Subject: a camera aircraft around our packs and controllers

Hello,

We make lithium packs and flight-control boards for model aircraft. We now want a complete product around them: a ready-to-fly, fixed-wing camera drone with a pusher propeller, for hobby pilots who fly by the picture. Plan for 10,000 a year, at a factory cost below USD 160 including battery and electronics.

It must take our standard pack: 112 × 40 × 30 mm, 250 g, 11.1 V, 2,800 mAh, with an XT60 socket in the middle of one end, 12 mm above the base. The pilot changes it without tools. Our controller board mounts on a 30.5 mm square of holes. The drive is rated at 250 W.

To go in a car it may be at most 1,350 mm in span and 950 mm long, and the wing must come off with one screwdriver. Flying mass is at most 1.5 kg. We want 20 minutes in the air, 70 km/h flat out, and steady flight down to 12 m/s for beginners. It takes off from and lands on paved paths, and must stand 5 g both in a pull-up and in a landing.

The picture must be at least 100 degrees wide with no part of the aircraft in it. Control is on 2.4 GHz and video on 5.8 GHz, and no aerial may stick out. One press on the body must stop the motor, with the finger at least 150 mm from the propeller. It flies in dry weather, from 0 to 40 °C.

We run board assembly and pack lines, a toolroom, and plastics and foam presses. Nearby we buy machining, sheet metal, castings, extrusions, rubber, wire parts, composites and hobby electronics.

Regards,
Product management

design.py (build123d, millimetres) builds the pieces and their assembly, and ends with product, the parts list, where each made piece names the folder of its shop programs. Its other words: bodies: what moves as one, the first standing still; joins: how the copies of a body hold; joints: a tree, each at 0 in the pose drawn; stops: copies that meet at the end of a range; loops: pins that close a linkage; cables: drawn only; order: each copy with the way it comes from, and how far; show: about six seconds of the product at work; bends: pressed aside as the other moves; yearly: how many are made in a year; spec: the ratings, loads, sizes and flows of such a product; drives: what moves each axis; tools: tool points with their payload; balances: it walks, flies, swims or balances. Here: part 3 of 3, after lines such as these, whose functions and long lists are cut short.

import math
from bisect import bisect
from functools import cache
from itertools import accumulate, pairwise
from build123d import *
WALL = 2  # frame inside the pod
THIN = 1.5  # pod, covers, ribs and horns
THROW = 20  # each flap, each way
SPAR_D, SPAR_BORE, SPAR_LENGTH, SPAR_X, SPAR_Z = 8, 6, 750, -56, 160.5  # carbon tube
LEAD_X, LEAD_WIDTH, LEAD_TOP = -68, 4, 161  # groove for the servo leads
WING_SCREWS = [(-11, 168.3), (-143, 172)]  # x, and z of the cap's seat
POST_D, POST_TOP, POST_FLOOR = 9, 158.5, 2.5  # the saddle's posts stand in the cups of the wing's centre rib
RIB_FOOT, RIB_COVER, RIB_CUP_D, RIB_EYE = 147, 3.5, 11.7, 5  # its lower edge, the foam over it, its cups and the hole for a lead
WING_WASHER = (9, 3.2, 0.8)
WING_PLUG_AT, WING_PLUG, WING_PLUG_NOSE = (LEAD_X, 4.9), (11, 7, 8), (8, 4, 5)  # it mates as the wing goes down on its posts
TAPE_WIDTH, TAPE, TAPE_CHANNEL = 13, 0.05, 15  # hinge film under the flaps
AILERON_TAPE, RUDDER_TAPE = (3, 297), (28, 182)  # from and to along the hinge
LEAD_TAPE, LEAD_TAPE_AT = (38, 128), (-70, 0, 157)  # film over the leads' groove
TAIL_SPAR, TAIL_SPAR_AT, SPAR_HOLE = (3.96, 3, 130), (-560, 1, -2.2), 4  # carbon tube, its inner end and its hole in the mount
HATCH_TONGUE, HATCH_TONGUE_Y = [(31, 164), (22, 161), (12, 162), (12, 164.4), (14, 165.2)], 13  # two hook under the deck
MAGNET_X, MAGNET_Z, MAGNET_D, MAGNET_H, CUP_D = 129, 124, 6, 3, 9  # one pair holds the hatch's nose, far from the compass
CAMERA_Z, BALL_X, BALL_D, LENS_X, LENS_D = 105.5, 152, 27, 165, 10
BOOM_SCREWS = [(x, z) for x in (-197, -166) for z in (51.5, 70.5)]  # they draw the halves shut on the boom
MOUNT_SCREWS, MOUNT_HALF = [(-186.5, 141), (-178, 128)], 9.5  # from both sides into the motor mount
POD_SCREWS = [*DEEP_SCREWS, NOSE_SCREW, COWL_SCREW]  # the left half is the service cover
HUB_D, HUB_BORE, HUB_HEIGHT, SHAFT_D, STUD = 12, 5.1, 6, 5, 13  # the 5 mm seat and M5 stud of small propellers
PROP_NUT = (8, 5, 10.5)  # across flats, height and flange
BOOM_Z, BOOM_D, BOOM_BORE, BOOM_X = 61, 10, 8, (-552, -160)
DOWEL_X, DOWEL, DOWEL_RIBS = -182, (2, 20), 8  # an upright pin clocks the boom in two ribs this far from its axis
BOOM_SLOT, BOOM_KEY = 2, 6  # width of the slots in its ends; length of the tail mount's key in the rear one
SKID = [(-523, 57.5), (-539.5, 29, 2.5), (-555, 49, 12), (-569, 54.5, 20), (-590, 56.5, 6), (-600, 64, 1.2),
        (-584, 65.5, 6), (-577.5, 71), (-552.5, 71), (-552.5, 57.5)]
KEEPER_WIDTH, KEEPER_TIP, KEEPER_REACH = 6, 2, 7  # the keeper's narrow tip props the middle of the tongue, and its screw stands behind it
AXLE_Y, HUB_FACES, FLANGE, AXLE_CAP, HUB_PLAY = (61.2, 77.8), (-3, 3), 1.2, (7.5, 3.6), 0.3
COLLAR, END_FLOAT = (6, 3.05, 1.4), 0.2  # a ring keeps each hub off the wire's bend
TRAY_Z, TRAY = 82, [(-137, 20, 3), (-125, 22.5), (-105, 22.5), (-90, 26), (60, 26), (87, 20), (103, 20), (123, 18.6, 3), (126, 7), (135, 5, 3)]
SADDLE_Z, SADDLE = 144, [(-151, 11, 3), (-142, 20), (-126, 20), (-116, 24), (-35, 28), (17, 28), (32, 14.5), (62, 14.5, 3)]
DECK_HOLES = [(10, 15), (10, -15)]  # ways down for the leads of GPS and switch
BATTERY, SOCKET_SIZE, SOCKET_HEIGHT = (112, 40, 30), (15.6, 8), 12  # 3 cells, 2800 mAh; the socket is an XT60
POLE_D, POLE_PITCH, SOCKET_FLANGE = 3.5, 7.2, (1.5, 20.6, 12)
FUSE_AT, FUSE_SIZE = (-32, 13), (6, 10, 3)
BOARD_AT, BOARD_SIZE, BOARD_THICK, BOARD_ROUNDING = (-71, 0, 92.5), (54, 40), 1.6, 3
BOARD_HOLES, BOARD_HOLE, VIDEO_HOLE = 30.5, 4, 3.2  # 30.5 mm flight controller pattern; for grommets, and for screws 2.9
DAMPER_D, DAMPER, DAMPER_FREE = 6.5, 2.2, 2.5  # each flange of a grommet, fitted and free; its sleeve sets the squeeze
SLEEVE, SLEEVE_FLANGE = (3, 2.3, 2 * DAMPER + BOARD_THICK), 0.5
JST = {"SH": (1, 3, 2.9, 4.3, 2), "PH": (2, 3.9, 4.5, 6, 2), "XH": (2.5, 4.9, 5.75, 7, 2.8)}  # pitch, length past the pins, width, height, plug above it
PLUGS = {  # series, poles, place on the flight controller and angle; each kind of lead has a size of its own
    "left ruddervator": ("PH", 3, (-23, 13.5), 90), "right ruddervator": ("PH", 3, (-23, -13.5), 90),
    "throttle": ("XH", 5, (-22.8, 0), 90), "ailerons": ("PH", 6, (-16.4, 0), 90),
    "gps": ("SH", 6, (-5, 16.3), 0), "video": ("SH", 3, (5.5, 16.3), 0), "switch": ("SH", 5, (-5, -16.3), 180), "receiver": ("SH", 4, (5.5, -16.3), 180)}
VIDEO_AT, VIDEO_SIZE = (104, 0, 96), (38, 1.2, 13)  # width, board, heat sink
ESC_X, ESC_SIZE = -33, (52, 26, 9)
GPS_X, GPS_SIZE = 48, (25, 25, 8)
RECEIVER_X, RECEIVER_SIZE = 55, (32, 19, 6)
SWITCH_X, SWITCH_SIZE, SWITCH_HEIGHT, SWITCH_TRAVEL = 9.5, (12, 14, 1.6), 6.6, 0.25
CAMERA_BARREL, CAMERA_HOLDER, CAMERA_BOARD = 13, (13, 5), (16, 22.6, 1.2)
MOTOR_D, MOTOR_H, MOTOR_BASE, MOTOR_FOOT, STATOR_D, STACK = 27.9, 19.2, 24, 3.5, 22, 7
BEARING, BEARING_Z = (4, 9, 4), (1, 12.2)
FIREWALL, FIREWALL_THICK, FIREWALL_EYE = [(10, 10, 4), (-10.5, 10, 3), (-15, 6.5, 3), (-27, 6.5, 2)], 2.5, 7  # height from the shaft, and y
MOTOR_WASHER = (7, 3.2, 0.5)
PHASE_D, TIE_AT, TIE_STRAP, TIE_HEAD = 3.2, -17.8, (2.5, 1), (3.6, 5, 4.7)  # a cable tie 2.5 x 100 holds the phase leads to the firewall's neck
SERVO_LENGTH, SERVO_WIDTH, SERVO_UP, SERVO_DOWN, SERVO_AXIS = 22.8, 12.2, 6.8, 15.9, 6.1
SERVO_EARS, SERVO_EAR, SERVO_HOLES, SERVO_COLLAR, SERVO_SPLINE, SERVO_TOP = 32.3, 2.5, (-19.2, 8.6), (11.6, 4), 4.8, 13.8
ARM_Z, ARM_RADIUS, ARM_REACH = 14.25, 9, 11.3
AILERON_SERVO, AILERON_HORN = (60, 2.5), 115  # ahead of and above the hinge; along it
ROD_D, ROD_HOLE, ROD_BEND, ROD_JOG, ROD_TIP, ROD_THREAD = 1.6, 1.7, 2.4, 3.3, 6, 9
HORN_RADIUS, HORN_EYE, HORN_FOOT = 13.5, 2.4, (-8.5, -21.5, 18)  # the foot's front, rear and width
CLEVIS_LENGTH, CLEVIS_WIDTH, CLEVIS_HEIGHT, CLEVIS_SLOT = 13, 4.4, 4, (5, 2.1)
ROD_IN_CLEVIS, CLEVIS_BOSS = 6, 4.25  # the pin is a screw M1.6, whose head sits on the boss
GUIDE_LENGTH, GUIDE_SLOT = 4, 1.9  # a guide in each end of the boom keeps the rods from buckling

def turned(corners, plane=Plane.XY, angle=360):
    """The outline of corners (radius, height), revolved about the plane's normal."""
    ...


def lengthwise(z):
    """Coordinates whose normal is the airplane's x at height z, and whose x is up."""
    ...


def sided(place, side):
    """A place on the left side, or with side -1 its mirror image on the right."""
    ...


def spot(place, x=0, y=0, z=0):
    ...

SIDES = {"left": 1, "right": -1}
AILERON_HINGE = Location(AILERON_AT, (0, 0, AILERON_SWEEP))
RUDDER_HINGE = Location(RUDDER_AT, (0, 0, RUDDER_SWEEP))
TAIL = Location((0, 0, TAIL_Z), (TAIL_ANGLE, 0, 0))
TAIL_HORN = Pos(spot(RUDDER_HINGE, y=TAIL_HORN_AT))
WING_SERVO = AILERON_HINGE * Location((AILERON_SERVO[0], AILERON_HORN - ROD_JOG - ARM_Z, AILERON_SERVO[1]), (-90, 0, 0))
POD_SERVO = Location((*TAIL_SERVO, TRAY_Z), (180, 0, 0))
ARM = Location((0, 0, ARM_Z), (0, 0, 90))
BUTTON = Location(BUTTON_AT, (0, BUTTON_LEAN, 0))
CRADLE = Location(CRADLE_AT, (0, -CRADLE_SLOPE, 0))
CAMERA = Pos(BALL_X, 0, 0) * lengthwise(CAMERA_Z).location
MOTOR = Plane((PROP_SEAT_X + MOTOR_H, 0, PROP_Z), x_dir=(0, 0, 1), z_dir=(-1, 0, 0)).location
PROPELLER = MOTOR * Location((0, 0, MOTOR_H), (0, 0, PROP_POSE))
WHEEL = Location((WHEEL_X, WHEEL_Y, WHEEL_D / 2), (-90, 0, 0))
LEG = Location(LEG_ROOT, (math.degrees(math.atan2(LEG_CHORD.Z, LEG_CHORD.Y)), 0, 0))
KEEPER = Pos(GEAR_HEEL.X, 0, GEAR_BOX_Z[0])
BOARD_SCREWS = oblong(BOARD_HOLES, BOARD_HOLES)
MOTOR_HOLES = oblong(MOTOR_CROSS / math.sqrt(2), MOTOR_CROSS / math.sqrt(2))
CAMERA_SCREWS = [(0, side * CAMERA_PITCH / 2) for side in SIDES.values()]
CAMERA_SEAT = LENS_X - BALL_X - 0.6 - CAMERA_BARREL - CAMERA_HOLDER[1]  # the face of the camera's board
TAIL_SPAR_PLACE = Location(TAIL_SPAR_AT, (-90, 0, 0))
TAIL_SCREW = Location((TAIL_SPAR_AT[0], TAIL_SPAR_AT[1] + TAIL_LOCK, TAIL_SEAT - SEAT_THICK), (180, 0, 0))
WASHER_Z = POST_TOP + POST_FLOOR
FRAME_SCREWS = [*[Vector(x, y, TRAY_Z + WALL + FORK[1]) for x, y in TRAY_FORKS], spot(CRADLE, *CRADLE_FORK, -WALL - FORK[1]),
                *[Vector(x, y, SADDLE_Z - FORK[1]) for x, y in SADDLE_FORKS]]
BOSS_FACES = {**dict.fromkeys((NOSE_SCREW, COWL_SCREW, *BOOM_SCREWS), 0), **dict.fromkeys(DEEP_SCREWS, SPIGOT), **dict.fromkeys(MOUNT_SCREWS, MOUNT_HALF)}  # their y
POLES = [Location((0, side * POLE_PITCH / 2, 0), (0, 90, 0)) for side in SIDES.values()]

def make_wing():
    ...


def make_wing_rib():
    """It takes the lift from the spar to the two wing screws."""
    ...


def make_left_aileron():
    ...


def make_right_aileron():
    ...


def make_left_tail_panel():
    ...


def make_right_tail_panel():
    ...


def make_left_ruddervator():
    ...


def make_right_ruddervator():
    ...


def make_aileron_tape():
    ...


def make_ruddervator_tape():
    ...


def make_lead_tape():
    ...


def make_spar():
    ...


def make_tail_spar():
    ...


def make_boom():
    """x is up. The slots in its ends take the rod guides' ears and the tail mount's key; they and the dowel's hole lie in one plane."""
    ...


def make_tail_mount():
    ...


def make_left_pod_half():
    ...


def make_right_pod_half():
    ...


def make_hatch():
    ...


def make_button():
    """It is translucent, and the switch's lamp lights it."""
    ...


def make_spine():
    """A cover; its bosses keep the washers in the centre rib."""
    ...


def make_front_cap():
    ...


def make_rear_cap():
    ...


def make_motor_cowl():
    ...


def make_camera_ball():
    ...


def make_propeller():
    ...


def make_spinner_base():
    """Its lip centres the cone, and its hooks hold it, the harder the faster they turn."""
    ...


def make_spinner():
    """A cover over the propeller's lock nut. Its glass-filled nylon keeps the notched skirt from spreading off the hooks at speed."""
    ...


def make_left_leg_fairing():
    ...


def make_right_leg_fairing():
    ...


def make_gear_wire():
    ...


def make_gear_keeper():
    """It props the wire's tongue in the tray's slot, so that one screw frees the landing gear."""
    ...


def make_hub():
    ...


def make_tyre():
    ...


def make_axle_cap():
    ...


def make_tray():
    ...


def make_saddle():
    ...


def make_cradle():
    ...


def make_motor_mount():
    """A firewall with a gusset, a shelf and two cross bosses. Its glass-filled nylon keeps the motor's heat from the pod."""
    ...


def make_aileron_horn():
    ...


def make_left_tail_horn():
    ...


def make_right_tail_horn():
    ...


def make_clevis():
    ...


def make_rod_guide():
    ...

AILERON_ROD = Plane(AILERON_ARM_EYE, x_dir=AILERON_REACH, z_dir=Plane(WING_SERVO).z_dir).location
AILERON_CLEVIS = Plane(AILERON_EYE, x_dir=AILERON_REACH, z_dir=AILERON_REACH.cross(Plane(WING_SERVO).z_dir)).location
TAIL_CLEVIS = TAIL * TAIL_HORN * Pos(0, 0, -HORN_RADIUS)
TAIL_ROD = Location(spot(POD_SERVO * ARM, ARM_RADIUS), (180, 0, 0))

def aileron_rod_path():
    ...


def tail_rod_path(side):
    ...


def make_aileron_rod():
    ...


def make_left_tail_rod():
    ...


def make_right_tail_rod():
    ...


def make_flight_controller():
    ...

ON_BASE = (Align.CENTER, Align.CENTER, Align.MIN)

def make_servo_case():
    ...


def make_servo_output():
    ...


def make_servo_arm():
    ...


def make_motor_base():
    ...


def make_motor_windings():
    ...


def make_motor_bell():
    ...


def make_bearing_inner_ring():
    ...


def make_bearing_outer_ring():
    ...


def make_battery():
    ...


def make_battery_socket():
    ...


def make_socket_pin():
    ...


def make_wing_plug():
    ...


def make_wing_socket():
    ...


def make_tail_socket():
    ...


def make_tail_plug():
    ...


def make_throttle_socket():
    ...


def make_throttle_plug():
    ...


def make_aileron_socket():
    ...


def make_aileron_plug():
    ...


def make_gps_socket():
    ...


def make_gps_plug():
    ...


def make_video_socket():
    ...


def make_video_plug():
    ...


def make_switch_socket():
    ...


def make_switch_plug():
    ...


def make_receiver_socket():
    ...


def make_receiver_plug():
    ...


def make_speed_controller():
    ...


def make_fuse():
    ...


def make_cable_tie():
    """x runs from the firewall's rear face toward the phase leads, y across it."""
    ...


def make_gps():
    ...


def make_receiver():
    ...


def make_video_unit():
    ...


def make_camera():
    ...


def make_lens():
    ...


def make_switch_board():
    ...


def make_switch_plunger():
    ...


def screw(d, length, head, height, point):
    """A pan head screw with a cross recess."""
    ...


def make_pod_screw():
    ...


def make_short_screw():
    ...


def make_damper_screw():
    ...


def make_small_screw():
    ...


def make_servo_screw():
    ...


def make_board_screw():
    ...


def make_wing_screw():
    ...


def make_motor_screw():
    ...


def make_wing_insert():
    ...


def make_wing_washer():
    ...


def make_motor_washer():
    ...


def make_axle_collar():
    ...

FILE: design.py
def make_dowel():
    with BuildPart() as dowel:
        Cylinder(DOWEL[0] / 2, DOWEL[1], align=ON_BASE)
        chamfer(dowel.edges().filter_by(GeomType.CIRCLE), 0.2)
    return dowel.part


def make_propeller_nut():
    flats, height, flange = PROP_NUT
    with BuildPart() as nut:
        with BuildSketch():
            RegularPolygon(flats / 2, 6, major_radius=False)
        extrude(amount=height - 1.3)
        Cylinder(flange / 2, 1, align=ON_BASE)
        Cylinder(flats / 2 - 0.1, height, align=ON_BASE)  # collar round the nylon ring
        Cylinder(SHAFT_D / 2, height, align=ON_BASE, mode=Mode.SUBTRACT)
    return nut.part


def make_damper():
    """A grommet, drawn free, with the board's underside at z = 0."""
    bore, neck, rim, top = SLEEVE[0] / 2, BOARD_HOLE / 2, DAMPER_D / 2, BOARD_THICK + DAMPER_FREE
    with BuildPart() as damper:
        add(turned([(bore, -DAMPER_FREE), (rim, -DAMPER_FREE, 0.8), (rim, 0), (neck, 0), (neck, BOARD_THICK), (rim, BOARD_THICK), (rim, top, 0.8), (bore, top)]))
    return damper.part


def make_damper_sleeve():
    d, bore, length = SLEEVE
    with BuildPart() as sleeve:
        add(turned([(bore / 2, 0), (d / 2, 0), (d / 2, length), (DAMPER_D / 2, length), (DAMPER_D / 2, length + SLEEVE_FLANGE), (bore / 2, length + SLEEVE_FLANGE)]))
    return sleeve.part


def make_magnet():
    with BuildPart() as magnet:
        Cylinder(MAGNET_D / 2, MAGNET_H, align=ON_BASE)
        chamfer(magnet.edges().filter_by(GeomType.CIRCLE), 0.15)
    return magnet.part


def make_clevis_pin():
    return screw(ROD_D, 6, 3.2, 1.3, (0.2, 0.2))


def make_lock_nut():
    with BuildPart() as nut:
        with BuildSketch():
            RegularPolygon(1.6, 6, major_radius=False)
            Circle(ROD_D / 2, mode=Mode.SUBTRACT)
        extrude(amount=1.3)
    return nut.part


# The whole airplane


def pair(place):
    """The left and the right copy's place."""
    return [sided(place, side) for side in SIDES.values()]


SERVO_PLACES = [*pair(WING_SERVO), *pair(POD_SERVO)]  # left and right aileron, left and right ruddervator
ARM_PLACES = [*pair(WING_SERVO * ARM), *pair(POD_SERVO * ARM)]
CLEVIS_PLACES = [place for left, right in map(pair, (AILERON_CLEVIS, TAIL_CLEVIS)) for place in (left, right * Rot(180, 0, 0))]  # each boss looks outward
HINGE_PLACES = [*pair(AILERON_HINGE), *pair(TAIL * RUDDER_HINGE)]
SOCKET_PLACE = CRADLE * Pos(0, 0, SOCKET_HEIGHT)
SWITCH = Pos(SWITCH_X, 0, SADDLE_Z + WALL)
PLUG_PLACES = {name: Pos(BOARD_AT) * Location((*at, BOARD_THICK), (0, 0, angle)) for name, (_, _, at, angle) in PLUGS.items()}
TAIL_PLUGS = [PLUG_PLACES[f"{name} ruddervator"] for name in SIDES]
DAMPER_PLACES = [Pos(BOARD_AT) * Pos(x, y) for x, y in BOARD_SCREWS]


def in_well(at, side=1):
    """The place of a screw that goes through a pod half from outside."""
    return Location((at[0], side * (BOSS_FACES[at] + WALL), at[1]), (-90 * side, 0, 0))


if __name__ == "__main__":
    assembly = Compound(children=[
        Pos() * make_left_pod_half(),  # Left pod half-1
        Pos() * make_right_pod_half(),  # Right pod half-1
        *[in_well(at) * make_pod_screw() for at in POD_SCREWS],  # Pod screw
        *[in_well(at) * make_short_screw() for at in BOOM_SCREWS],  # Boom screw
        *[in_well(at, side) * make_pod_screw() for side in SIDES.values() for at in MOUNT_SCREWS],  # Mount screw
        *[Location((x, WALL - y, z), (-90, 0, 0)) * make_short_screw() for x, y, z in FRAME_SCREWS],  # Frame screw
        Pos() * make_hatch(),  # Hatch-1
        *[Pos(MAGNET_X, 0, MAGNET_Z - below) * make_magnet() for below in (MAGNET_H, 0)],  # Magnet
        BUTTON * make_button(),  # Button-1
        Pos() * make_motor_cowl(),  # Motor cowl-1
        CAMERA * make_camera_ball(),  # Camera ball-1
        CAMERA * make_camera(),  # Camera-1
        CAMERA * make_lens(),  # Lens-1
        *[CAMERA * Location((*at, CAMERA_SEAT - CAMERA_BOARD[2]), (180, 0, 0)) * make_small_screw() for at in CAMERA_SCREWS],  # Camera screw
        Pos() * make_tray(),  # Tray-1
        Pos() * make_saddle(),  # Saddle-1
        *[Pos(x, 0, POST_TOP) * make_wing_insert() for x, _ in WING_SCREWS],  # Wing insert
        Pos(*WING_PLUG_AT, RIB_FOOT - 0.2) * make_wing_socket(),  # Wing socket-1
        CRADLE * make_cradle(),  # Cradle-1
        CRADLE * make_battery(),  # Battery-1
        SOCKET_PLACE * make_battery_socket(),  # Battery socket-1
        *[SOCKET_PLACE * pole * make_socket_pin() for pole in POLES],  # Socket pin
        Pos(*FUSE_AT, TRAY_Z + WALL) * make_fuse(),  # Fuse-1
        Pos(BOARD_AT) * make_flight_controller(),  # Flight controller-1
        *[place * make_damper() for place in DAMPER_PLACES],  # Damper
        *[place * Pos(0, 0, -DAMPER) * make_damper_sleeve() for place in DAMPER_PLACES],  # Damper sleeve
        *[place * Pos(0, 0, BOARD_THICK + DAMPER + SLEEVE_FLANGE) * make_damper_screw() for place in DAMPER_PLACES],  # Damper screw
        *[place * make_tail_socket() for place in TAIL_PLUGS],  # Tail socket
        *[place * make_tail_plug() for place in TAIL_PLUGS],  # Tail plug
        PLUG_PLACES["throttle"] * make_throttle_socket(),  # Throttle socket-1
        PLUG_PLACES["throttle"] * make_throttle_plug(),  # Throttle plug-1
        PLUG_PLACES["ailerons"] * make_aileron_socket(),  # Aileron socket-1
        PLUG_PLACES["ailerons"] * make_aileron_plug(),  # Aileron plug-1
        PLUG_PLACES["gps"] * make_gps_socket(),  # GPS socket-1
        PLUG_PLACES["gps"] * make_gps_plug(),  # GPS plug-1
        PLUG_PLACES["video"] * make_video_socket(),  # Video socket-1
        PLUG_PLACES["video"] * make_video_plug(),  # Video plug-1
        PLUG_PLACES["switch"] * make_switch_socket(),  # Switch socket-1
        PLUG_PLACES["switch"] * make_switch_plug(),  # Switch plug-1
        PLUG_PLACES["receiver"] * make_receiver_socket(),  # Receiver socket-1
        PLUG_PLACES["receiver"] * make_receiver_plug(),  # Receiver plug-1
        Pos(VIDEO_AT) * make_video_unit(),  # Video unit-1
        *[Pos(VIDEO_AT) * Pos(x, y, VIDEO_SIZE[1]) * make_board_screw() for x, y in BOARD_SCREWS],  # Board screw
        Pos(ESC_X, 0, SADDLE_Z - ESC_SIZE[2]) * make_speed_controller(),  # Speed controller-1
        Pos(GPS_X, 0, SADDLE_Z + WALL) * make_gps(),  # GPS-1
        Pos(RECEIVER_X, 0, TRAY_Z + WALL) * make_receiver(),  # Receiver-1
        SWITCH * make_switch_board(),  # Switch board-1
        SWITCH * make_switch_plunger(),  # Switch plunger-1
        Pos() * make_motor_mount(),  # Motor mount-1
        *[MOTOR * Location((x, y, -FIREWALL_THICK), (180, 0, 0)) * make_motor_washer() for x, y in MOTOR_HOLES],  # Motor washer
        *[MOTOR * Location((x, y, -FIREWALL_THICK - MOTOR_WASHER[2]), (180, 0, 0)) * make_motor_screw() for x, y in MOTOR_HOLES],  # Motor screw
        MOTOR * Location((TIE_AT, 0, 0), (0, -90, 0)) * make_cable_tie(),  # Cable tie-1
        MOTOR * make_motor_base(),  # Motor base-1
        MOTOR * make_motor_windings(),  # Motor stator-1
        MOTOR * make_motor_bell(),  # Motor rotor-1
        *[MOTOR * Pos(0, 0, z) * make_bearing_outer_ring() for z in BEARING_Z],  # Bearing outer ring
        *[MOTOR * Pos(0, 0, z) * make_bearing_inner_ring() for z in BEARING_Z],  # Bearing inner ring
        PROPELLER * make_spinner_base(),  # Spinner base-1
        PROPELLER * make_propeller(),  # Propeller-1
        PROPELLER * make_spinner(),  # Spinner-1
        PROPELLER * Pos(0, 0, THIN + HUB_HEIGHT) * make_propeller_nut(),  # Propeller nut-1
        Pos() * make_wing(),  # Wing-1
        Location((SPAR_X, -SPAR_LENGTH / 2, SPAR_Z), (-90, 0, 0)) * make_spar(),  # Spar-1
        Pos() * make_wing_rib(),  # Wing rib-1
        Pos(*WING_PLUG_AT, RIB_FOOT) * make_wing_plug(),  # Wing plug-1
        Pos() * make_spine(),  # Spine-1
        *[Pos(x, 0, WASHER_Z) * make_wing_washer() for x, _ in WING_SCREWS],  # Wing washer
        *[Pos(x, 0, WASHER_Z + WING_WASHER[2]) * make_wing_screw() for x, _ in WING_SCREWS],  # Wing screw
        Pos(WING_SCREWS[0][0], 0, WING_SCREWS[0][1]) * make_front_cap(),  # Front cap-1
        Pos(WING_SCREWS[1][0], 0, WING_SCREWS[1][1]) * make_rear_cap(),  # Rear cap-1
        HINGE_PLACES[0] * make_left_aileron(),  # Left aileron-1
        HINGE_PLACES[1] * make_right_aileron(),  # Right aileron-1
        *[place * make_aileron_tape() for place in pair(AILERON_HINGE * Pos(0, sum(AILERON_TAPE) / 2, -TAPE))],  # Aileron tape
        *[place * make_lead_tape() for place in pair(Pos(LEAD_TAPE_AT) * Pos(0, sum(LEAD_TAPE) / 2, -TAPE))],  # Lead tape
        *[place * make_aileron_horn() for place in pair(AILERON_HINGE * Pos(0, AILERON_HORN, 0))],  # Aileron horn
        *[place * make_aileron_rod() for place in pair(AILERON_ROD)],  # Aileron rod
        lengthwise(BOOM_Z).offset(BOOM_X[0]).location * make_boom(),  # Boom-1
        Pos(DOWEL_X, 0, BOOM_Z - DOWEL[1] / 2) * make_dowel(),  # Dowel-1
        *[lengthwise(BOOM_Z).offset(x).location * make_rod_guide() for x in (BOOM_X[1] - GUIDE_LENGTH, BOOM_X[0] + BOOM_KEY)],  # Rod guide
        Pos() * make_tail_mount(),  # Tail mount-1
        TAIL * make_left_tail_panel(),  # Left tail panel-1
        sided(TAIL, -1) * make_right_tail_panel(),  # Right tail panel-1
        *[place * make_tail_spar() for place in pair(TAIL * TAIL_SPAR_PLACE)],  # Tail spar
        *[place * make_small_screw() for place in pair(TAIL * TAIL_SCREW)],  # Tail screw

        HINGE_PLACES[2] * make_left_ruddervator(),  # Left ruddervator-1
        HINGE_PLACES[3] * make_right_ruddervator(),  # Right ruddervator-1
        *[place * make_ruddervator_tape() for place in pair(TAIL * RUDDER_HINGE * Pos(0, sum(RUDDER_TAPE) / 2, -TAPE))],  # Ruddervator tape
        TAIL * TAIL_HORN * make_left_tail_horn(),  # Left tail horn-1
        sided(TAIL * TAIL_HORN, -1) * make_right_tail_horn(),  # Right tail horn-1
        TAIL_ROD * make_left_tail_rod(),  # Left tail rod-1
        sided(TAIL_ROD, -1) * make_right_tail_rod(),  # Right tail rod-1
        *[place * make_servo_case() for place in SERVO_PLACES],  # Servo case
        *[place * make_servo_output() for place in SERVO_PLACES],  # Servo output
        *[place * make_servo_arm() for place in ARM_PLACES],  # Servo arm
        *[place * Pos(x, 0, SERVO_EAR) * make_servo_screw() for place in pair(POD_SERVO) for x in SERVO_HOLES],  # Servo screw
        *[place * make_clevis() for place in CLEVIS_PLACES],  # Clevis
        *[place * Location((0, CLEVIS_BOSS, 0), (-90, 0, 0)) * make_clevis_pin() for place in CLEVIS_PLACES],  # Clevis pin
        *[place * Location((CLEVIS_LENGTH, 0, 0), (0, 90, 0)) * make_lock_nut() for place in CLEVIS_PLACES],  # Lock nut
        Pos() * make_gear_wire(),  # Gear wire-1
        KEEPER * make_gear_keeper(),  # Gear keeper-1
        KEEPER * Location((-KEEPER_REACH, 0, -WALL), (180, 0, 0)) * make_pod_screw(),  # Keeper screw-1
        LEG * make_left_leg_fairing(),  # Left leg fairing-1
        sided(LEG, -1) * make_right_leg_fairing(),  # Right leg fairing-1
        *[place * make_hub() for place in pair(WHEEL)],  # Hub
        *[place * make_tyre() for place in pair(WHEEL)],  # Tyre
        *[place * Pos(0, 0, HUB_FACES[0] - END_FLOAT - COLLAR[2]) * make_axle_collar() for place in pair(WHEEL)],  # Axle collar
        *[place * Pos(0, 0, HUB_FACES[1] + END_FLOAT) * make_axle_cap() for place in pair(WHEEL)],  # Axle cap
    ])


# The product: pieces, joints, leads and order of assembly


def made(name, material, finish="white plastic", **more):
    return {name: {"folder": name.lower().replace(" ", "_"), "material": material, "finish": finish, **more}}


def bought(name, sold_as, material, finish, grams, **more):
    return {name: {"bought": sold_as, "material": material, "finish": finish, "grams": grams, **more}}


def copies(name, *numbers):
    return [f"{name}-{number}" for number in numbers]


def xyz(vector):
    return [round(size, 4) for size in Vector(vector)]


def way(place, x=0, y=0, z=0):
    return xyz(spot(place, x, y, z) - place.position)


def put(names, source=None, travel=30, **more):
    step = {"put": [names] if isinstance(names, str) else names, **more}
    return {**step, "from": list(source), "travel": travel} if source else step


def group(name, *steps_of_it):
    return {"group": name, "steps": list(steps_of_it)}


def lead(d, colours, *points, spread=(1, 0, 0)):
    """Cores side by side on the airframe, in a smooth curve through the points; at the first point they lie along spread."""
    points = [Vector(point) for point in points]
    legs = [(b - a).normalized() for a, b in pairwise(points)]
    headings = [(a + b).normalized() for a, b in pairwise([legs[0], *legs, legs[-1]])]
    rows = list(accumulate(headings, lambda row, heading: (row - heading * row.dot(heading)).normalized(), initial=Vector(spread)))[1:]
    return [{"d": d, "finish": f"{colour} plastic",
             "through": [["airframe", xyz(point + row * d * (k - (len(colours) - 1) / 2)), xyz(heading)] for point, heading, row in zip(points, headings, rows)]}
            for k, colour in enumerate(colours)]


UP, DOWN, AHEAD, ASTERN, LEFT, RIGHT = (0, 0, 1), (0, 0, -1), (1, 0, 0), (-1, 0, 0), (0, 1, 0), (0, -1, 0)
SERVO = "hobby servo micro 9 g, plastic gears, 0.15 N m"
OUTRUNNER = "brushless outrunner motor 2207 with ball bearings, 1750 rpm per V, 36 A peak, run at 11.1 V 250 W"
CAMERA_UNIT = "camera module 13 MP, 117 degree lens"
POWER_PLUG = "XT60 panel plug 60 A"
PUSH_SWITCH = "tactile switch 6 x 6 x 5, 4.9 N, lit red and green, on a carrier board, 12 V 50 mA"
WING_CONNECTOR = "blind-mate connector, 6 poles, keyed, 3 A"
CONNECTORS = [("Tail", 1, "left ruddervator"), ("Tail", 2, "right ruddervator"), ("Video", 1, "video"), ("Receiver", 1, "receiver"),  # pieces, copy and lead
              ("Throttle", 1, "throttle"), ("Aileron", 1, "ailerons"), ("GPS", 1, "gps"), ("Switch", 1, "switch")]
SOCKET_COPIES, PLUG_COPIES = ([f"{piece} {half}-{k}" for piece, k, _ in CONNECTORS] for half in ("socket", "plug"))
SERVO_TORQUE, SERVO_SPEED, LEVERAGE = 0.15, 500, HORN_RADIUS / ARM_RADIUS
STUD_THREAD = {"d": SHAFT_D, "pitch": 0.8, "from": [0, 0, MOTOR_H], "to": [0, 0, MOTOR_H + STUD]}
MOTOR_THREADS = [{"male": False, "d": 3, "pitch": 0.5, "from": [x, y, 0], "to": [x, y, MOTOR_FOOT]} for x, y in MOTOR_HOLES]
CLEVIS_THREADS = [{"male": False, "d": ROD_D, "pitch": 0.35, "from": start, "to": end}
                  for start, end in (([CLEVIS_LENGTH, 0, 0], [CLEVIS_SLOT[0], 0, 0]), ([0, CLEVIS_BOSS, 0], [0, CLEVIS_SLOT[1] / 2, 0]))]
FLAPS = [  # axis, what carries the flap, then its flap, tape, horn and rod
    ("left aileron", "Wing-1", "Left aileron-1", "Aileron tape-1", "Aileron horn-1", "Aileron rod-1"),
    ("right aileron", "Wing-1", "Right aileron-1", "Aileron tape-2", "Aileron horn-2", "Aileron rod-2"),
    ("left ruddervator", "Left tail panel-1", "Left ruddervator-1", "Ruddervator tape-1", "Left tail horn-1", "Left tail rod-1"),
    ("right ruddervator", "Right tail panel-1", "Right ruddervator-1", "Ruddervator tape-2", "Right tail horn-1", "Right tail rod-1")]


ESC_Z, ESC_MIDDLE, ESC_REAR = SADDLE_Z - ESC_SIZE[2], SADDLE_Z - ESC_SIZE[2] / 2, ESC_X - ESC_SIZE[0] / 2
VIDEO_REAR, VIDEO_Z = VIDEO_AT[0] - VIDEO_SIZE[0] / 2, VIDEO_AT[2] + VIDEO_SIZE[1] / 2
SERVO_CORES, SIGNAL_CORES = ("brown", "red", "orange"), ("red", "black", "yellow", "green", "white", "blue")


def plugged(name, rise):
    """A lead's way up from its plug on the flight controller."""
    top = sum(JST[PLUGS[name][0]][3:])
    return [spot(PLUG_PLACES[name], z=top + z) for z in (0, rise)]


def on_side(side, *points):
    return [(x, side * y, z) for x, y, z in points]


def beside_cradle(y):
    """The leads' way forward along the tray, under the cradle's lugs."""
    return [(-26, y - 1, 91), (-10, y, 86.2), (14, y, 86.2), (30, y - 3, 87)]


def power_leads(side, colour):
    """From one pole of the socket to the speed controller and to the video unit; the thin red lead runs through the fuse."""
    pole, (x, y) = side * POLE_PITCH / 2, FUSE_AT
    tap = [spot(SOCKET_PLACE, -9.5, pole + side * POLE_D / 2), spot(SOCKET_PLACE, -9.5, side * 13)]
    forward = on_side(side, (-10, 27.5, 86.2), *beside_cradle(27.5)[2:], (60, 17, 93), (78, 8, VIDEO_Z), (VIDEO_REAR, 8, VIDEO_Z))
    fuse = lambda along: (x, y + along, TRAY_Z + WALL + FUSE_SIZE[2] / 2)
    fused = [[*tap, (-30, 19, 95.5), (-42, 16, 92), (-45, 5, 88), (-38, -1, 86), fuse(-10), fuse(-FUSE_SIZE[1] / 2)],
             [fuse(FUSE_SIZE[1] / 2), fuse(8), (-26, 28, 87), (-18, 28.5, 86.6), *forward]]
    thick = [spot(SOCKET_PLACE, -11, pole), spot(SOCKET_PLACE, -13, pole), *on_side(side, (-40, 4, 97), (-47, 4.5, 108), (-47, 6, 122), (-47, 6, ESC_Z))]
    return [*lead(3.5, [colour], *thick), *[core for points in (fused if side > 0 else [[*tap, (-21, -23, 92), *forward]]) for core in lead(1.3, [colour], *points)]]


def servo_leads(name, side):
    """The aileron's lead runs from the flight controller to the wing's socket, and from the wing's plug out in its groove; then the ruddervator's."""
    in_wing = [(LEAD_X, 24, 159), (LEAD_X, 60, 159), *[(LEAD_X, spot(WING_SERVO, z=-SERVO_DOWN - short).Y, 159) for short in (14, 5)],
               *[spot(WING_SERVO, x, 2, 4 - SERVO_DOWN) for x in (12, SERVO_AXIS)]]
    row = lambda z, aside=0: (LEAD_X, WING_PLUG_AT[1] + side * (1.3 + aside), z)
    top, bottom = RIB_FOOT + WING_PLUG[2], RIB_FOOT - 0.2 - WING_PLUG[2]
    return [*lead(1.1, SERVO_CORES, *[point + (0, side * 3, 0) for point in plugged("ailerons", 6)], (-80, 3 + side * 2.5, 119), row(bottom - 9), row(bottom), spread=LEFT),
            *lead(1.1, SERVO_CORES, row(top), row(top + 0.8), row(159.5, 3.8), row(159.4, 8), *on_side(side, *in_wing)),
            *lead(1.1, SERVO_CORES, *plugged(f"{name} ruddervator", 6),
                  *on_side(side, (-97.5, 13.2, 112.5), (-100.8, 13, 108), (-100.5, 12.5, 98), spot(POD_SERVO, SERVO_AXIS, 0, 4 - SERVO_DOWN)), spread=LEFT)]


def rod_thread(points, _):
    end = points[-1]
    return [{"male": True, "d": ROD_D, "pitch": 0.35, "from": xyz(end), "to": xyz(end + (points[-2] - end).normalized() * ROD_THREAD)}]


def flap_joints(k, axis, tape):
    """The flap on its film, the servo's output, and the rod in the servo's arm."""
    eye = {"at": xyz(spot(ARM_PLACES[k], ARM_RADIUS)), "axis": way(ARM_PLACES[k], z=1)}
    return [{"name": axis, "type": "hinge", "on": "airframe", "moves": axis, "at": xyz(HINGE_PLACES[k].position),
             "axis": way(HINGE_PLACES[k], y=1), "range": [-THROW, THROW], "flexes": tape},
            {"name": f"{axis} servo", "type": "hinge", "on": "airframe", "moves": f"{axis} servo", "at": xyz(ARM_PLACES[k].position), "axis": eye["axis"]},
            {"name": f"{axis} rod", "type": "hinge" if "aileron" in axis else "ball", "on": f"{axis} servo", "moves": f"{axis} rod", **eye}]


def flap_steps(k):
    """The flap gets its horn, is slid in from behind and taped, and the clevis is pinned to the horn."""
    axis, _, flap, tape, horn, _ = FLAPS[k]
    under = way(HINGE_PLACES[k], z=-1)
    return [group(axis, put(flap), put(horn, under)), put(f"@{axis}", ASTERN, 60), put(tape, under), put(f"Clevis pin-{k + 1}", way(CLEVIS_PLACES[k], y=1), 8)]


def clevis_steps(k):
    return [put(f"{name}-{k + 1}", way(CLEVIS_PLACES[k], x=-1), 15) for name in ("Lock nut", "Clevis")]


def aileron_steps(k):
    """The arm is threaded onto the rod's Z-bend and screwed onto the servo, which then goes into the wing."""
    servo, rod = f"{FLAPS[k][0]} servo", FLAPS[k][5]
    return [group(f"{servo} link", put(rod), put(f"Servo arm-{k + 1}", along=rod), *clevis_steps(k)),
            group(servo, put([f"Servo case-{k + 1}", f"Servo output-{k + 1}"]), put(f"@{servo} link", way(SERVO_PLACES[k], z=1), 15)),
            put(f"@{servo}", DOWN), *flap_steps(k)]


def tail_rod_steps(k):
    """The springy rod is fed through the boom from the front."""
    link = f"{FLAPS[k][0]} link"
    return [group(link, put(FLAPS[k][5]), put(f"Servo arm-{k + 1}", path=[[0, 0, ROD_JOG], [15, 0, 0]])), put(f"@{link}", AHEAD, 520)]


def wheel_steps(k, side):
    out = (0, side, 0)
    return [put(f"Axle collar-{k}", out, 20), group(f"wheel {k}", put(f"Hub-{k}"), put(f"Tyre-{k}", (0, -side, 0), 15)),
            put(f"@wheel {k}", out, 20), put(f"Axle cap-{k}", out, 10)]


def tail_panel_steps(k, name):
    """The panel gets its spar, is plugged into the mount and locked by one screw."""
    place, panel = sided(TAIL, SIDES[name]), f"{name.title()} tail panel-1"
    under, outward = way(place, z=-1), way(place, y=SIDES[name])
    return [group(f"{name} tail", put(panel), put(f"Tail spar-{k}", under)), put(f"@{name} tail", outward, 40), put(f"Tail screw-{k}", under, 15)]


product = {
    "name": "Camera airplane with pusher propeller and V-tail",
    "yearly": 10000,
    "pieces": {
        **made("Wing", "foam"), **made("Left aileron", "foam"), **made("Right aileron", "foam"),
        **made("Left tail panel", "foam"), **made("Right tail panel", "foam"), **made("Left ruddervator", "foam"), **made("Right ruddervator", "foam"),
        **made("Aileron tape", "PET", flexible=True), **made("Ruddervator tape", "PET", flexible=True), **made("Lead tape", "PET"),
        **made("Left pod half", "ABS"), **made("Right pod half", "ABS"), **made("Hatch", "ABS"), **made("Button", "PC"), **made("Camera ball", "ABS"),
        **made("Spine", "ABS"), **made("Front cap", "TPE"), **made("Rear cap", "TPE"), **made("Motor cowl", "ABS"),
        **made("Tray", "PA6-GF30", "dark grey plastic"), **made("Saddle", "PA6-GF30", "dark grey plastic"), **made("Cradle", "ABS"),
        **made("Tail mount", "PA6"), **made("Rod guide", "PA6"), **made("Gear keeper", "PA6"),
        **made("Motor mount", "PA6-GF30", "dark grey plastic"), **made("Wing rib", "PA6-GF30", "dark grey plastic"),
        **made("Propeller", "PA6-GF30", "dark grey plastic"), **made("Spinner base", "PA6-GF30"), **made("Spinner", "PA6-GF30"),
        **made("Gear wire", "stainless spring steel 301", "steel"), **made("Left leg fairing", "ABS"), **made("Right leg fairing", "ABS"),
        **made("Hub", "PA6"), **made("Tyre", "foam", "black rubber"),  # the tyres' foam is EVA
        **made("Aileron horn", "PA6"), **made("Left tail horn", "PA6"), **made("Right tail horn", "PA6"),
        **made("Clevis", "PA6", threads=CLEVIS_THREADS),
        **made("Aileron rod", "stainless steel 304", "steel", threads=rod_thread(*aileron_rod_path())),
        **made("Left tail rod", "stainless steel 304", "steel", flexible=True, threads=rod_thread(*tail_rod_path(1))),
        **made("Right tail rod", "stainless steel 304", "steel", flexible=True, threads=rod_thread(*tail_rod_path(-1))),
        **made("Flight controller", "FR4", "green"),
        **bought("Spar", "carbon fibre tube 8 x 6, cut to 750", "carbon fibre", "black plastic", 26),
        **bought("Boom", "carbon fibre tube 10 x 8, cut to 392, slotted and drilled", "carbon fibre", "black plastic", 17),
        **bought("Tail spar", "carbon fibre tube 4 x 3, cut to 130 and drilled", "carbon fibre", "black plastic", 1.1),
        **bought("Servo case", SERVO, "PA6-GF30", "black plastic", 8.3), **bought("Servo output", SERVO, "brass C360", "brass", 0.7),
        **bought("Servo arm", "servo arm, 21 teeth, with its screw", "acetal (POM)", "white plastic", 0.4),
        **bought("Motor base", OUTRUNNER, "aluminium 6061-T6", "black paint", 3.2, threads=MOTOR_THREADS),
        **bought("Motor stator", OUTRUNNER, "copper", "copper", 13.9),
        **bought("Motor rotor", OUTRUNNER, "steel", "steel", 13.9, threads=[{"male": True, **STUD_THREAD}]),
        **bought("Bearing outer ring", OUTRUNNER, "steel", "steel", 0.7), **bought("Bearing inner ring", OUTRUNNER, "steel", "steel", 0.3),
        **bought("Battery", "hard case lithium battery pack 3S 11.1 V 2800 mAh 20C with XT60 socket, protection board and thermistor", "ABS", "light grey plastic", 250),
        **bought("Battery socket", POWER_PLUG, "PA6", "yellow plastic", 2), **bought("Socket pin", POWER_PLUG, "brass C360", "brass", 1.5),
        **bought("Speed controller", "brushless speed controller 3S 30 A with regulator 5 V 3 A and outputs for pack voltage and current", "FR4", "black plastic", 35),
        **bought("GPS", "GPS and compass module 5 V 50 mA with patch antenna", "FR4", "light grey plastic", 18),
        **bought("Receiver", "radio receiver 2.4 GHz, 5 V 60 mA", "FR4", "black plastic", 10),
        **bought("Video unit", "4K video recorder and 5.8 GHz transmitter, 11.1 V 5 W, with heat sink and memory card", "aluminium 6061-T6", "aluminium", 45),
        **bought("Camera", CAMERA_UNIT, "ABS", "black plastic", 8), **bought("Lens", CAMERA_UNIT, "glass", "#3d6b4f plastic", 0.2),
        **bought("Switch board", PUSH_SWITCH, "FR4", "black plastic", 1), **bought("Switch plunger", PUSH_SWITCH, "PA6", "black plastic", 0.05),
        **bought("Axle cap", "push-on axle cap with spring steel clip, for 3 mm wire", "PA6", "white plastic", 0.2),
        **bought("Axle collar", "brass spacer ring 3 x 6 x 1.4", "brass C360", "brass", 0.25),
        **bought("Damper", "silicone grommet for a 4 mm hole in a 1.6 board", "silicone", "black rubber", 0.15),
        **bought("Damper sleeve", "flanged brass eyelet 2.3 x 3 x 6 for a grommet", "brass C260", "brass", 0.25),
        **bought("Wing plug", WING_CONNECTOR, "PA6", "black plastic", 1.2), **bought("Wing socket", WING_CONNECTOR, "PA6", "black plastic", 1.2),
        **{name: entry for piece, _, lead_name in CONNECTORS for half in ("socket", "plug") for name, entry in bought(
            f"{piece} {half}", f"JST {PLUGS[lead_name][0]} {half}, {PLUGS[lead_name][1]} poles, keyed", "PA6", "white plastic", 0.2).items()},
        **bought("Propeller nut", "flanged lock nut M5 with nylon insert", "steel", "zinc steel", 1.4, threads=[
            {"male": False, "d": SHAFT_D, "pitch": 0.8, "from": [0, 0, 0], "to": [0, 0, PROP_NUT[1]]}]),
        **bought("Wing washer", "large or penny washer ISO7093 M3, 9 x 0.8, zinc steel", "steel", "zinc steel", 0.35),
        **bought("Fuse", "resettable fuse 16 V 1.1 A in a shrink sleeve", "PET", "yellow plastic", 0.4),
        **bought("Cable tie", "cable tie 2.5 x 100, nylon, 80 N", "PA6", "white plastic", 0.3, flexible=True),
        "Magnet": {"bought": "MAGNET 6x3"}, "Clevis pin": {"bought": "ISO7045 M1.6x6"}, "Lock nut": {"bought": "ISO4032 M1.6"},
        **{f"{name} screw": {"bought": "TAPPING 2.2x9.5"} for name in ("Pod", "Mount", "Keeper")},
        **{f"{name} screw": {"bought": "TAPPING 2.2x6.5"} for name in ("Boom", "Frame")},
        "Damper screw": {"bought": "TAPPING 2.2x13"}, "Camera screw": {"bought": "TAPPING 2x6"}, "Tail screw": {"bought": "TAPPING 2x6"},
        "Servo screw": {"bought": "TAPPING 2x8"}, "Board screw": {"bought": "TAPPING 2.9x9.5"},
        "Wing screw": {"bought": "ISO7045 M3x8"}, "Motor screw": {"bought": "ISO7045 M3x6"},
        "Motor washer": {"bought": "ISO7089 M3"},
        "Wing insert": {"bought": "INSERT M3x5"}, "Dowel": {"bought": "ISO2338 2x20"},
    },
    "bodies": {
        "airframe": ["Right pod half-1"],
        **{body: members for k, (axis, _, flap, _, horn, rod) in enumerate(FLAPS, 1) for body, members in (
            (axis, [flap, horn]), (f"{axis} servo", [f"Servo output-{k}", f"Servo arm-{k}"]), (f"{axis} rod", [rod, f"Clevis-{k}", f"Clevis pin-{k}", f"Lock nut-{k}"]))},
        "propeller": ["Motor rotor-1", *copies("Bearing inner ring", 1, 2), "Spinner base-1", "Propeller-1", "Propeller nut-1", "Spinner-1"],
        "left wheel": ["Hub-1", "Tyre-1"], "right wheel": ["Hub-2", "Tyre-2"],
        "button": ["Button-1", "Switch plunger-1"],
    },
    "joins": [
        ["Boom-1", "Right pod half-1", "clamp"], ["Boom-1", "Left pod half-1", "clamp"], ["Dowel-1", "Boom-1", "press"], ["Tail mount-1", "Boom-1", "glue"],
        ["Tail spar-1", "Left tail panel-1", "glue"], ["Tail spar-2", "Right tail panel-1", "glue"],
        *[[copy, "Wing-1", "glue"] for copy in ("Spar-1", "Wing rib-1", "Spine-1", *copies("Servo case", 1, 2), *copies("Lead tape", 1, 2))],
        ["Spar-1", "Wing rib-1", "glue"], ["Wing plug-1", "Wing rib-1", "glue"], ["Wing socket-1", "Saddle-1", "glue"],
        ["Front cap-1", "Spine-1", "press"], ["Rear cap-1", "Spine-1", "press"], ["Spinner-1", "Spinner base-1", "snap"],
        *[join for _, carrier, flap, tape, horn, _ in FLAPS for join in ([tape, carrier, "glue"], [tape, flap, "glue"], [horn, flap, "glue"])],
        *[[f"Servo arm-{k}", f"Servo output-{k}", "press"] for k in (1, 2, 3, 4)],  # a spline of 21 teeth and a screw M2
        ["Magnet-1", "Tray-1", "glue"], ["Magnet-2", "Hatch-1", "glue"], ["Magnet-2", "Magnet-1", "magnet"],
        # The inserts are knurled and melted in
        ["Wing insert-1", "Saddle-1", "press"], ["Wing insert-2", "Saddle-1", "press"],
        # Thread locker, which a screwdriver breaks
        *[[f"Motor screw-{k}", "Motor base-1", "glue"] for k in (1, 2, 3, 4)],
        # Double-sided tape, which peels off for a change
        *[[copy, "Saddle-1", "glue"] for copy in ("Speed controller-1", "GPS-1", "Switch board-1")], ["Receiver-1", "Tray-1", "glue"], ["Fuse-1", "Tray-1", "glue"],
        *[join for socket, plug in zip(SOCKET_COPIES, PLUG_COPIES) for join in ([socket, "Flight controller-1", "solder"], [plug, socket, "press"])],
        ["Battery socket-1", "Cradle-1", "glue"], ["Battery-1", "Cradle-1", "snap"], ["Cable tie-1", "Motor mount-1", "tie"],
        ["Left leg fairing-1", "Gear wire-1", "glue"], ["Right leg fairing-1", "Gear wire-1", "glue"],
        *[join for k in (1, 2) for join in ([f"Tyre-{k}", f"Hub-{k}", "glue"], [f"Axle collar-{k}", "Gear wire-1", "glue"], [f"Axle cap-{k}", "Gear wire-1", "clamp"])],
    ],
    "joints": [
        *[joint for k, (axis, _, _, tape, _, _) in enumerate(FLAPS) for joint in flap_joints(k, axis, tape)],
        {"name": "propeller", "type": "hinge", "on": "airframe", "moves": "propeller", "at": xyz(MOTOR.position), "axis": way(MOTOR, z=1)},
        *[{"name": f"{name} wheel", "type": "hinge", "on": "airframe", "moves": f"{name} wheel", "at": xyz(sided(WHEEL, side).position), "axis": LEFT}
          for name, side in SIDES.items()],
        {"name": "button", "type": "slide", "on": "airframe", "moves": "button", "at": xyz(SWITCH.position), "axis": DOWN, "range": [0, SWITCH_TRAVEL]},
    ],
    "stops": [{"joint": "button", "at": SWITCH_TRAVEL, "between": ["Switch plunger-1", "Switch board-1"]}],
    # Each tail rod has a Z-bend and a pin, like an aileron's; their play and the wire's spring act as two balls
    "loops": [{"between": [f"{axis} rod", axis], "at": xyz(place.position), "axis": way(place, y=1), **({} if "aileron" in axis else {"type": "ball"})}
              for (axis, *_), place in zip(FLAPS, CLEVIS_PLACES)],
    # The horns lift the tail rods' ends by about 1, while the guides hold them in the boom
    "bends": [[rod, copy] for *_, rod in FLAPS[2:] for copy in ("Boom-1", *copies("Rod guide", 1, 2))],
    "drives": [  # a servo gives a third of its stall torque steadily; the motor gives its torques at 19 and 23 A
        *[{"joint": axis, "by": [f"Servo case-{k}", f"Servo output-{k}"], "rated": SERVO_TORQUE * LEVERAGE / 3, "peak": SERVO_TORQUE * LEVERAGE,
           "speed": round(SERVO_SPEED / LEVERAGE)} for k, (axis, *_) in enumerate(FLAPS, 1)],
        {"joint": "propeller", "by": ["Motor stator-1", "Motor rotor-1"], "rated": 0.1, "peak": 0.12, "speed": 90000},
    ],
    "tools": [{"on": "Lens-1", "at": [LENS_X, 0, CAMERA_Z], "payload_kg": 0}],
    "balances": True,
    # Supply. 11.1 V, 25 A: battery with its protection board, XT60 plug, 14 AWG pair, speed controller, three 14 AWG phases,
    # motor (250 W, braked electrically, no encoder). Its air comes in at the nose and leaves under the cowl.
    # 11.1 V, 0.45 A: XT60 plug, fuse 1.1 A, pair, video unit, ribbon, camera.
    # 5 V, 3 A: the speed controller's regulator, its five-core lead, flight controller, four three-core leads, servos (0.7 A each at stall, with their potentiometers);
    # the ailerons' leads part at the wing's connector. GPS and compass (50 mA, six cores) and receiver (60 mA, four); three cores bring the video unit its telemetry.
    # The five-core lead also brings the pack's voltage and current to the processor, for the low-battery warning and the return home.
    # 3.3 V, 0.1 A: the flight controller's regulator, its processor, gyro, barometer and stop latch.
    # The button (five cores) only stops: it clears a latch that gates the throttle pulses behind the processor. The transmitter arms the drive again.
    # The button shines red when armed and green when ready. Pulling the battery takes all power away.
    "cables": [
        *power_leads(1, "red"), *power_leads(-1, "black"), *servo_leads("left", 1), *servo_leads("right", -1),
        *lead(PHASE_D, ("red", "yellow", "black"), (ESC_REAR, -7, ESC_MIDDLE), (-84, -7, ESC_MIDDLE), (-125, -3.5, 126), (-167, 0, 111.5),
              (-184, 0, 111), *[spot(MOTOR, -r, 0, PHASE_D / 2) for r in (31, 21, MOTOR_BASE / 2)], spread=LEFT),
        *lead(1.1, (*SERVO_CORES, "yellow", "white"), *plugged("throttle", 9), (-88, -5, 124), (-72, -9, 128), (ESC_REAR + 2, -9, 130), (ESC_REAR + 5, -9, ESC_Z), spread=LEFT),
        *lead(0.7, SIGNAL_CORES, *plugged("gps", 6), (-69, 18, 114), (-38, 19, 120), (-14, 18, 127), (2, 16, 136), (*DECK_HOLES[0], 145),
              (17, 13, 152.5), (28, 8, 150), (GPS_X - GPS_SIZE[0] / 2, 8, 150)),
        *lead(0.7, SIGNAL_CORES[1:], *plugged("switch", 6), (-69, -18, 114), (-38, -19, 120), (-14, -18, 127), (2, -16, 138),
              (*DECK_HOLES[1], 144), (SWITCH_X, -12, 147.6), (SWITCH_X, -SWITCH_SIZE[1] / 2, 147.2)),
        *lead(0.7, SIGNAL_CORES[1:4], *plugged("video", 4), (-59, 18, 109), (-47, 21, 104),
              *beside_cradle(24.4), (58, 10, 94), (76, 3, VIDEO_Z), (VIDEO_REAR, 3, VIDEO_Z)),
        *lead(0.7, SIGNAL_CORES[:4], *plugged("receiver", 4),
              *on_side(-1, (-59, 18, 109), (-47, 21, 104), *beside_cradle(24.4), (44, 15, 87), (48, RECEIVER_SIZE[1] / 2, 87))),
        *lead(0.3, ["orange"], spot(CAMERA, z=-6.8), (139, 2, 105), (132, 9, 102), (127, 9.5, 98), (VIDEO_AT[0] + VIDEO_SIZE[0] / 2, 9, VIDEO_Z), spread=UP),  # ribbon
        *[aerial for side in SIDES.values() for aerial in lead(1.1, ["grey"],
                *on_side(side, (RECEIVER_X + RECEIVER_SIZE[0] / 2, 5, 87), (77, 7, 87), (82, 15, 88), (84, 22, 92), (87, 27, 102), (90, 28, 128)))],  # aerials, whose ends stand free
        *lead(1.1, ["grey"], (VIDEO_AT[0], -VIDEO_SIZE[0] / 2, VIDEO_Z), (VIDEO_AT[0], -23, 98), (VIDEO_AT[0], -25, 104), (VIDEO_AT[0], -25, 128)),  # video aerial
    ],
    "order": [
        put("Right pod half-1"),
        group("chassis",
              put("Tray-1"), put("Magnet-1", UP), put(["Receiver-1", "Fuse-1", "Video unit-1"], UP), put(copies("Board screw", 1, 2, 3, 4), UP),
              group("controller", put("Flight controller-1"), put(SOCKET_COPIES, UP), put(copies("Damper", 1, 2, 3, 4), UP), put(copies("Damper sleeve", 1, 2, 3, 4), UP)),
              put("@controller", UP), put(copies("Damper screw", 1, 2, 3, 4), UP),
              put(["Servo case-3", "Servo output-3"], DOWN), put(["Servo case-4", "Servo output-4"], DOWN), put(copies("Servo screw", 1, 2, 3, 4), DOWN),
              put(PLUG_COPIES[:4], UP, 10),
              group("boom", put("Boom-1"), put("Dowel-1", UP), *tail_rod_steps(2), *tail_rod_steps(3),
                    *[put(f"Rod guide-{k}", path=[[out, 0, 0], [0, 0, -15]]) for k, out in ((1, GUIDE_LENGTH + 1), (2, -GUIDE_LENGTH - BOOM_KEY - 1))],
                    put("Tail mount-1", ASTERN, 80), *clevis_steps(2), *clevis_steps(3)),
              put("@boom", DOWN, 15)),
        put("@chassis", LEFT, 80), put(copies("Frame screw", 1, 2), LEFT, 70),
        group("cradle", put("Cradle-1"), put(["Battery socket-1", *copies("Socket pin", 1, 2)], way(CRADLE, z=1))), put("@cradle", LEFT, 70), put("Frame screw-3", LEFT, 70),
        group("saddle", put("Saddle-1"), put([*copies("Wing insert", 1, 2), "Wing socket-1"], UP), put("Speed controller-1", DOWN),
              put("GPS-1", UP), put(["Switch board-1", "Switch plunger-1"], UP)), put("@saddle", LEFT, 70), put(copies("Frame screw", 4, 5), LEFT, 70),
        put(PLUG_COPIES[4:], UP, 10),
        group("motor", put(["Motor base-1", "Motor stator-1", "Motor rotor-1", *copies("Bearing outer ring", 1, 2), *copies("Bearing inner ring", 1, 2)]),
              put("Motor mount-1", AHEAD), put(copies("Motor washer", 1, 2, 3, 4), AHEAD), put(copies("Motor screw", 1, 2, 3, 4), AHEAD), put("Cable tie-1", in_place="tied")),
        put("@motor", LEFT, 50), put(copies("Mount screw", 3, 4), RIGHT),
        group("camera", put("Camera ball-1"), put(["Camera-1", "Lens-1"], ASTERN), put(copies("Camera screw", 1, 2), ASTERN)), put("@camera", LEFT, 50),
        put("Button-1", LEFT), put("Left pod half-1", LEFT, 60),
        put([*copies("Pod screw", 1, 2, 3, 4), *copies("Boom screw", 1, 2, 3, 4), *copies("Mount screw", 1, 2)], LEFT, 50),
        group("gear", put("Gear wire-1"), put("Left leg fairing-1", way(LEG, z=1)), put("Right leg fairing-1", way(sided(LEG, -1), z=1)),
              *wheel_steps(1, 1), *wheel_steps(2, -1)), put("@gear", DOWN, 40), put("Gear keeper-1", DOWN), put("Keeper screw-1", DOWN),
        *tail_panel_steps(1, "left"), *tail_panel_steps(2, "right"), *flap_steps(2), *flap_steps(3),
        # The cowl comes after the propeller, so that the motor's bell can be held against the spanner
        put("Spinner base-1", ASTERN), put("Propeller-1", ASTERN), put("Propeller nut-1", ASTERN), put("Spinner-1", ASTERN),
        put("Motor cowl-1", UP, 40), put("Pod screw-5", LEFT, 50),
        group("wing", put("Wing-1"), group("spar", put("Spar-1"), put("Wing rib-1", LEFT, 400), put("Wing plug-1", DOWN)), put("@spar", DOWN),
              *aileron_steps(0), *aileron_steps(1), put(copies("Lead tape", 1, 2), DOWN), put(copies("Wing washer", 1, 2), UP), put("Spine-1", UP)),
        put("@wing", UP, 50),
        put(copies("Wing screw", 1, 2), UP), put(["Front cap-1", "Rear cap-1"], UP),
        put("Battery-1", way(CRADLE, x=1), 150),
        group("hatch", put("Hatch-1"), put("Magnet-2", DOWN)),
        put("@hatch", turn={"at": [HATCH_TONGUE[-1][0], 0, HATCH_TONGUE[-1][1]], "axis": RIGHT, "angle": 5}, path=[[8, 0, -1], [0, 0, 50]]),
    ],
    "show": [
        {"move": {"propeller": 720, "left wheel": 360, "right wheel": 360}, "seconds": 1, "steady": True},
        {"move": {"propeller": 1800, "left wheel": 1080, "right wheel": 1080, "left ruddervator": THROW, "right ruddervator": THROW}, "seconds": 1, "steady": True},
        {"move": {"propeller": 2880, "left aileron": THROW, "right aileron": -THROW, "left ruddervator": -THROW, "right ruddervator": THROW},
         "seconds": 1, "steady": True},
        {"move": {"propeller": 3960, "left aileron": -THROW, "right aileron": THROW, "left ruddervator": THROW, "right ruddervator": -THROW},
         "seconds": 1, "steady": True},
        {"move": {"propeller": 5040, "left aileron": 0, "right aileron": 0, "left ruddervator": -THROW, "right ruddervator": -THROW}, "seconds": 1, "steady": True},
        {"move": {"propeller": 6120, "left ruddervator": 0, "right ruddervator": 0}, "seconds": 1, "steady": True},
    ],
    "spec": {"size": [830, 1200, None], "grams": 1200, "volts": 11.1, "watts": 250, "mates": [["Flight controller-1", "holes 30.5"]],
             "loads": [{"on": "Wing-1", "newtons": 59, "way": UP, "at": [SPAR_X, 0, SPAR_Z]},  # lift at 5 g
                       *[{"on": f"Hub-{k}", "newtons": 23, "way": UP, "at": xyz(place.position)} for k, place in enumerate(pair(WHEEL), 1)],  # landing at 5 g
                       *[{"on": f"{name.title()} tail panel-1", "newtons": 6, "way": way(sided(TAIL, side), z=-1), "at": xyz(spot(sided(TAIL, side), TAIL_SPAR_AT[0], side * 100))}
                         for name, side in SIDES.items()],  # pulling out at 25 m/s
                       {"on": "Tail mount-1", "newtons": 15, "way": UP, "at": [SKID[1][0], 0, SKID[1][1] + 5]},
                       {"on": "Propeller-1", "newtons": 8, "way": AHEAD, "at": xyz(spot(PROPELLER, z=THIN + HUB_HEIGHT / 2))}]},  # full thrust
}
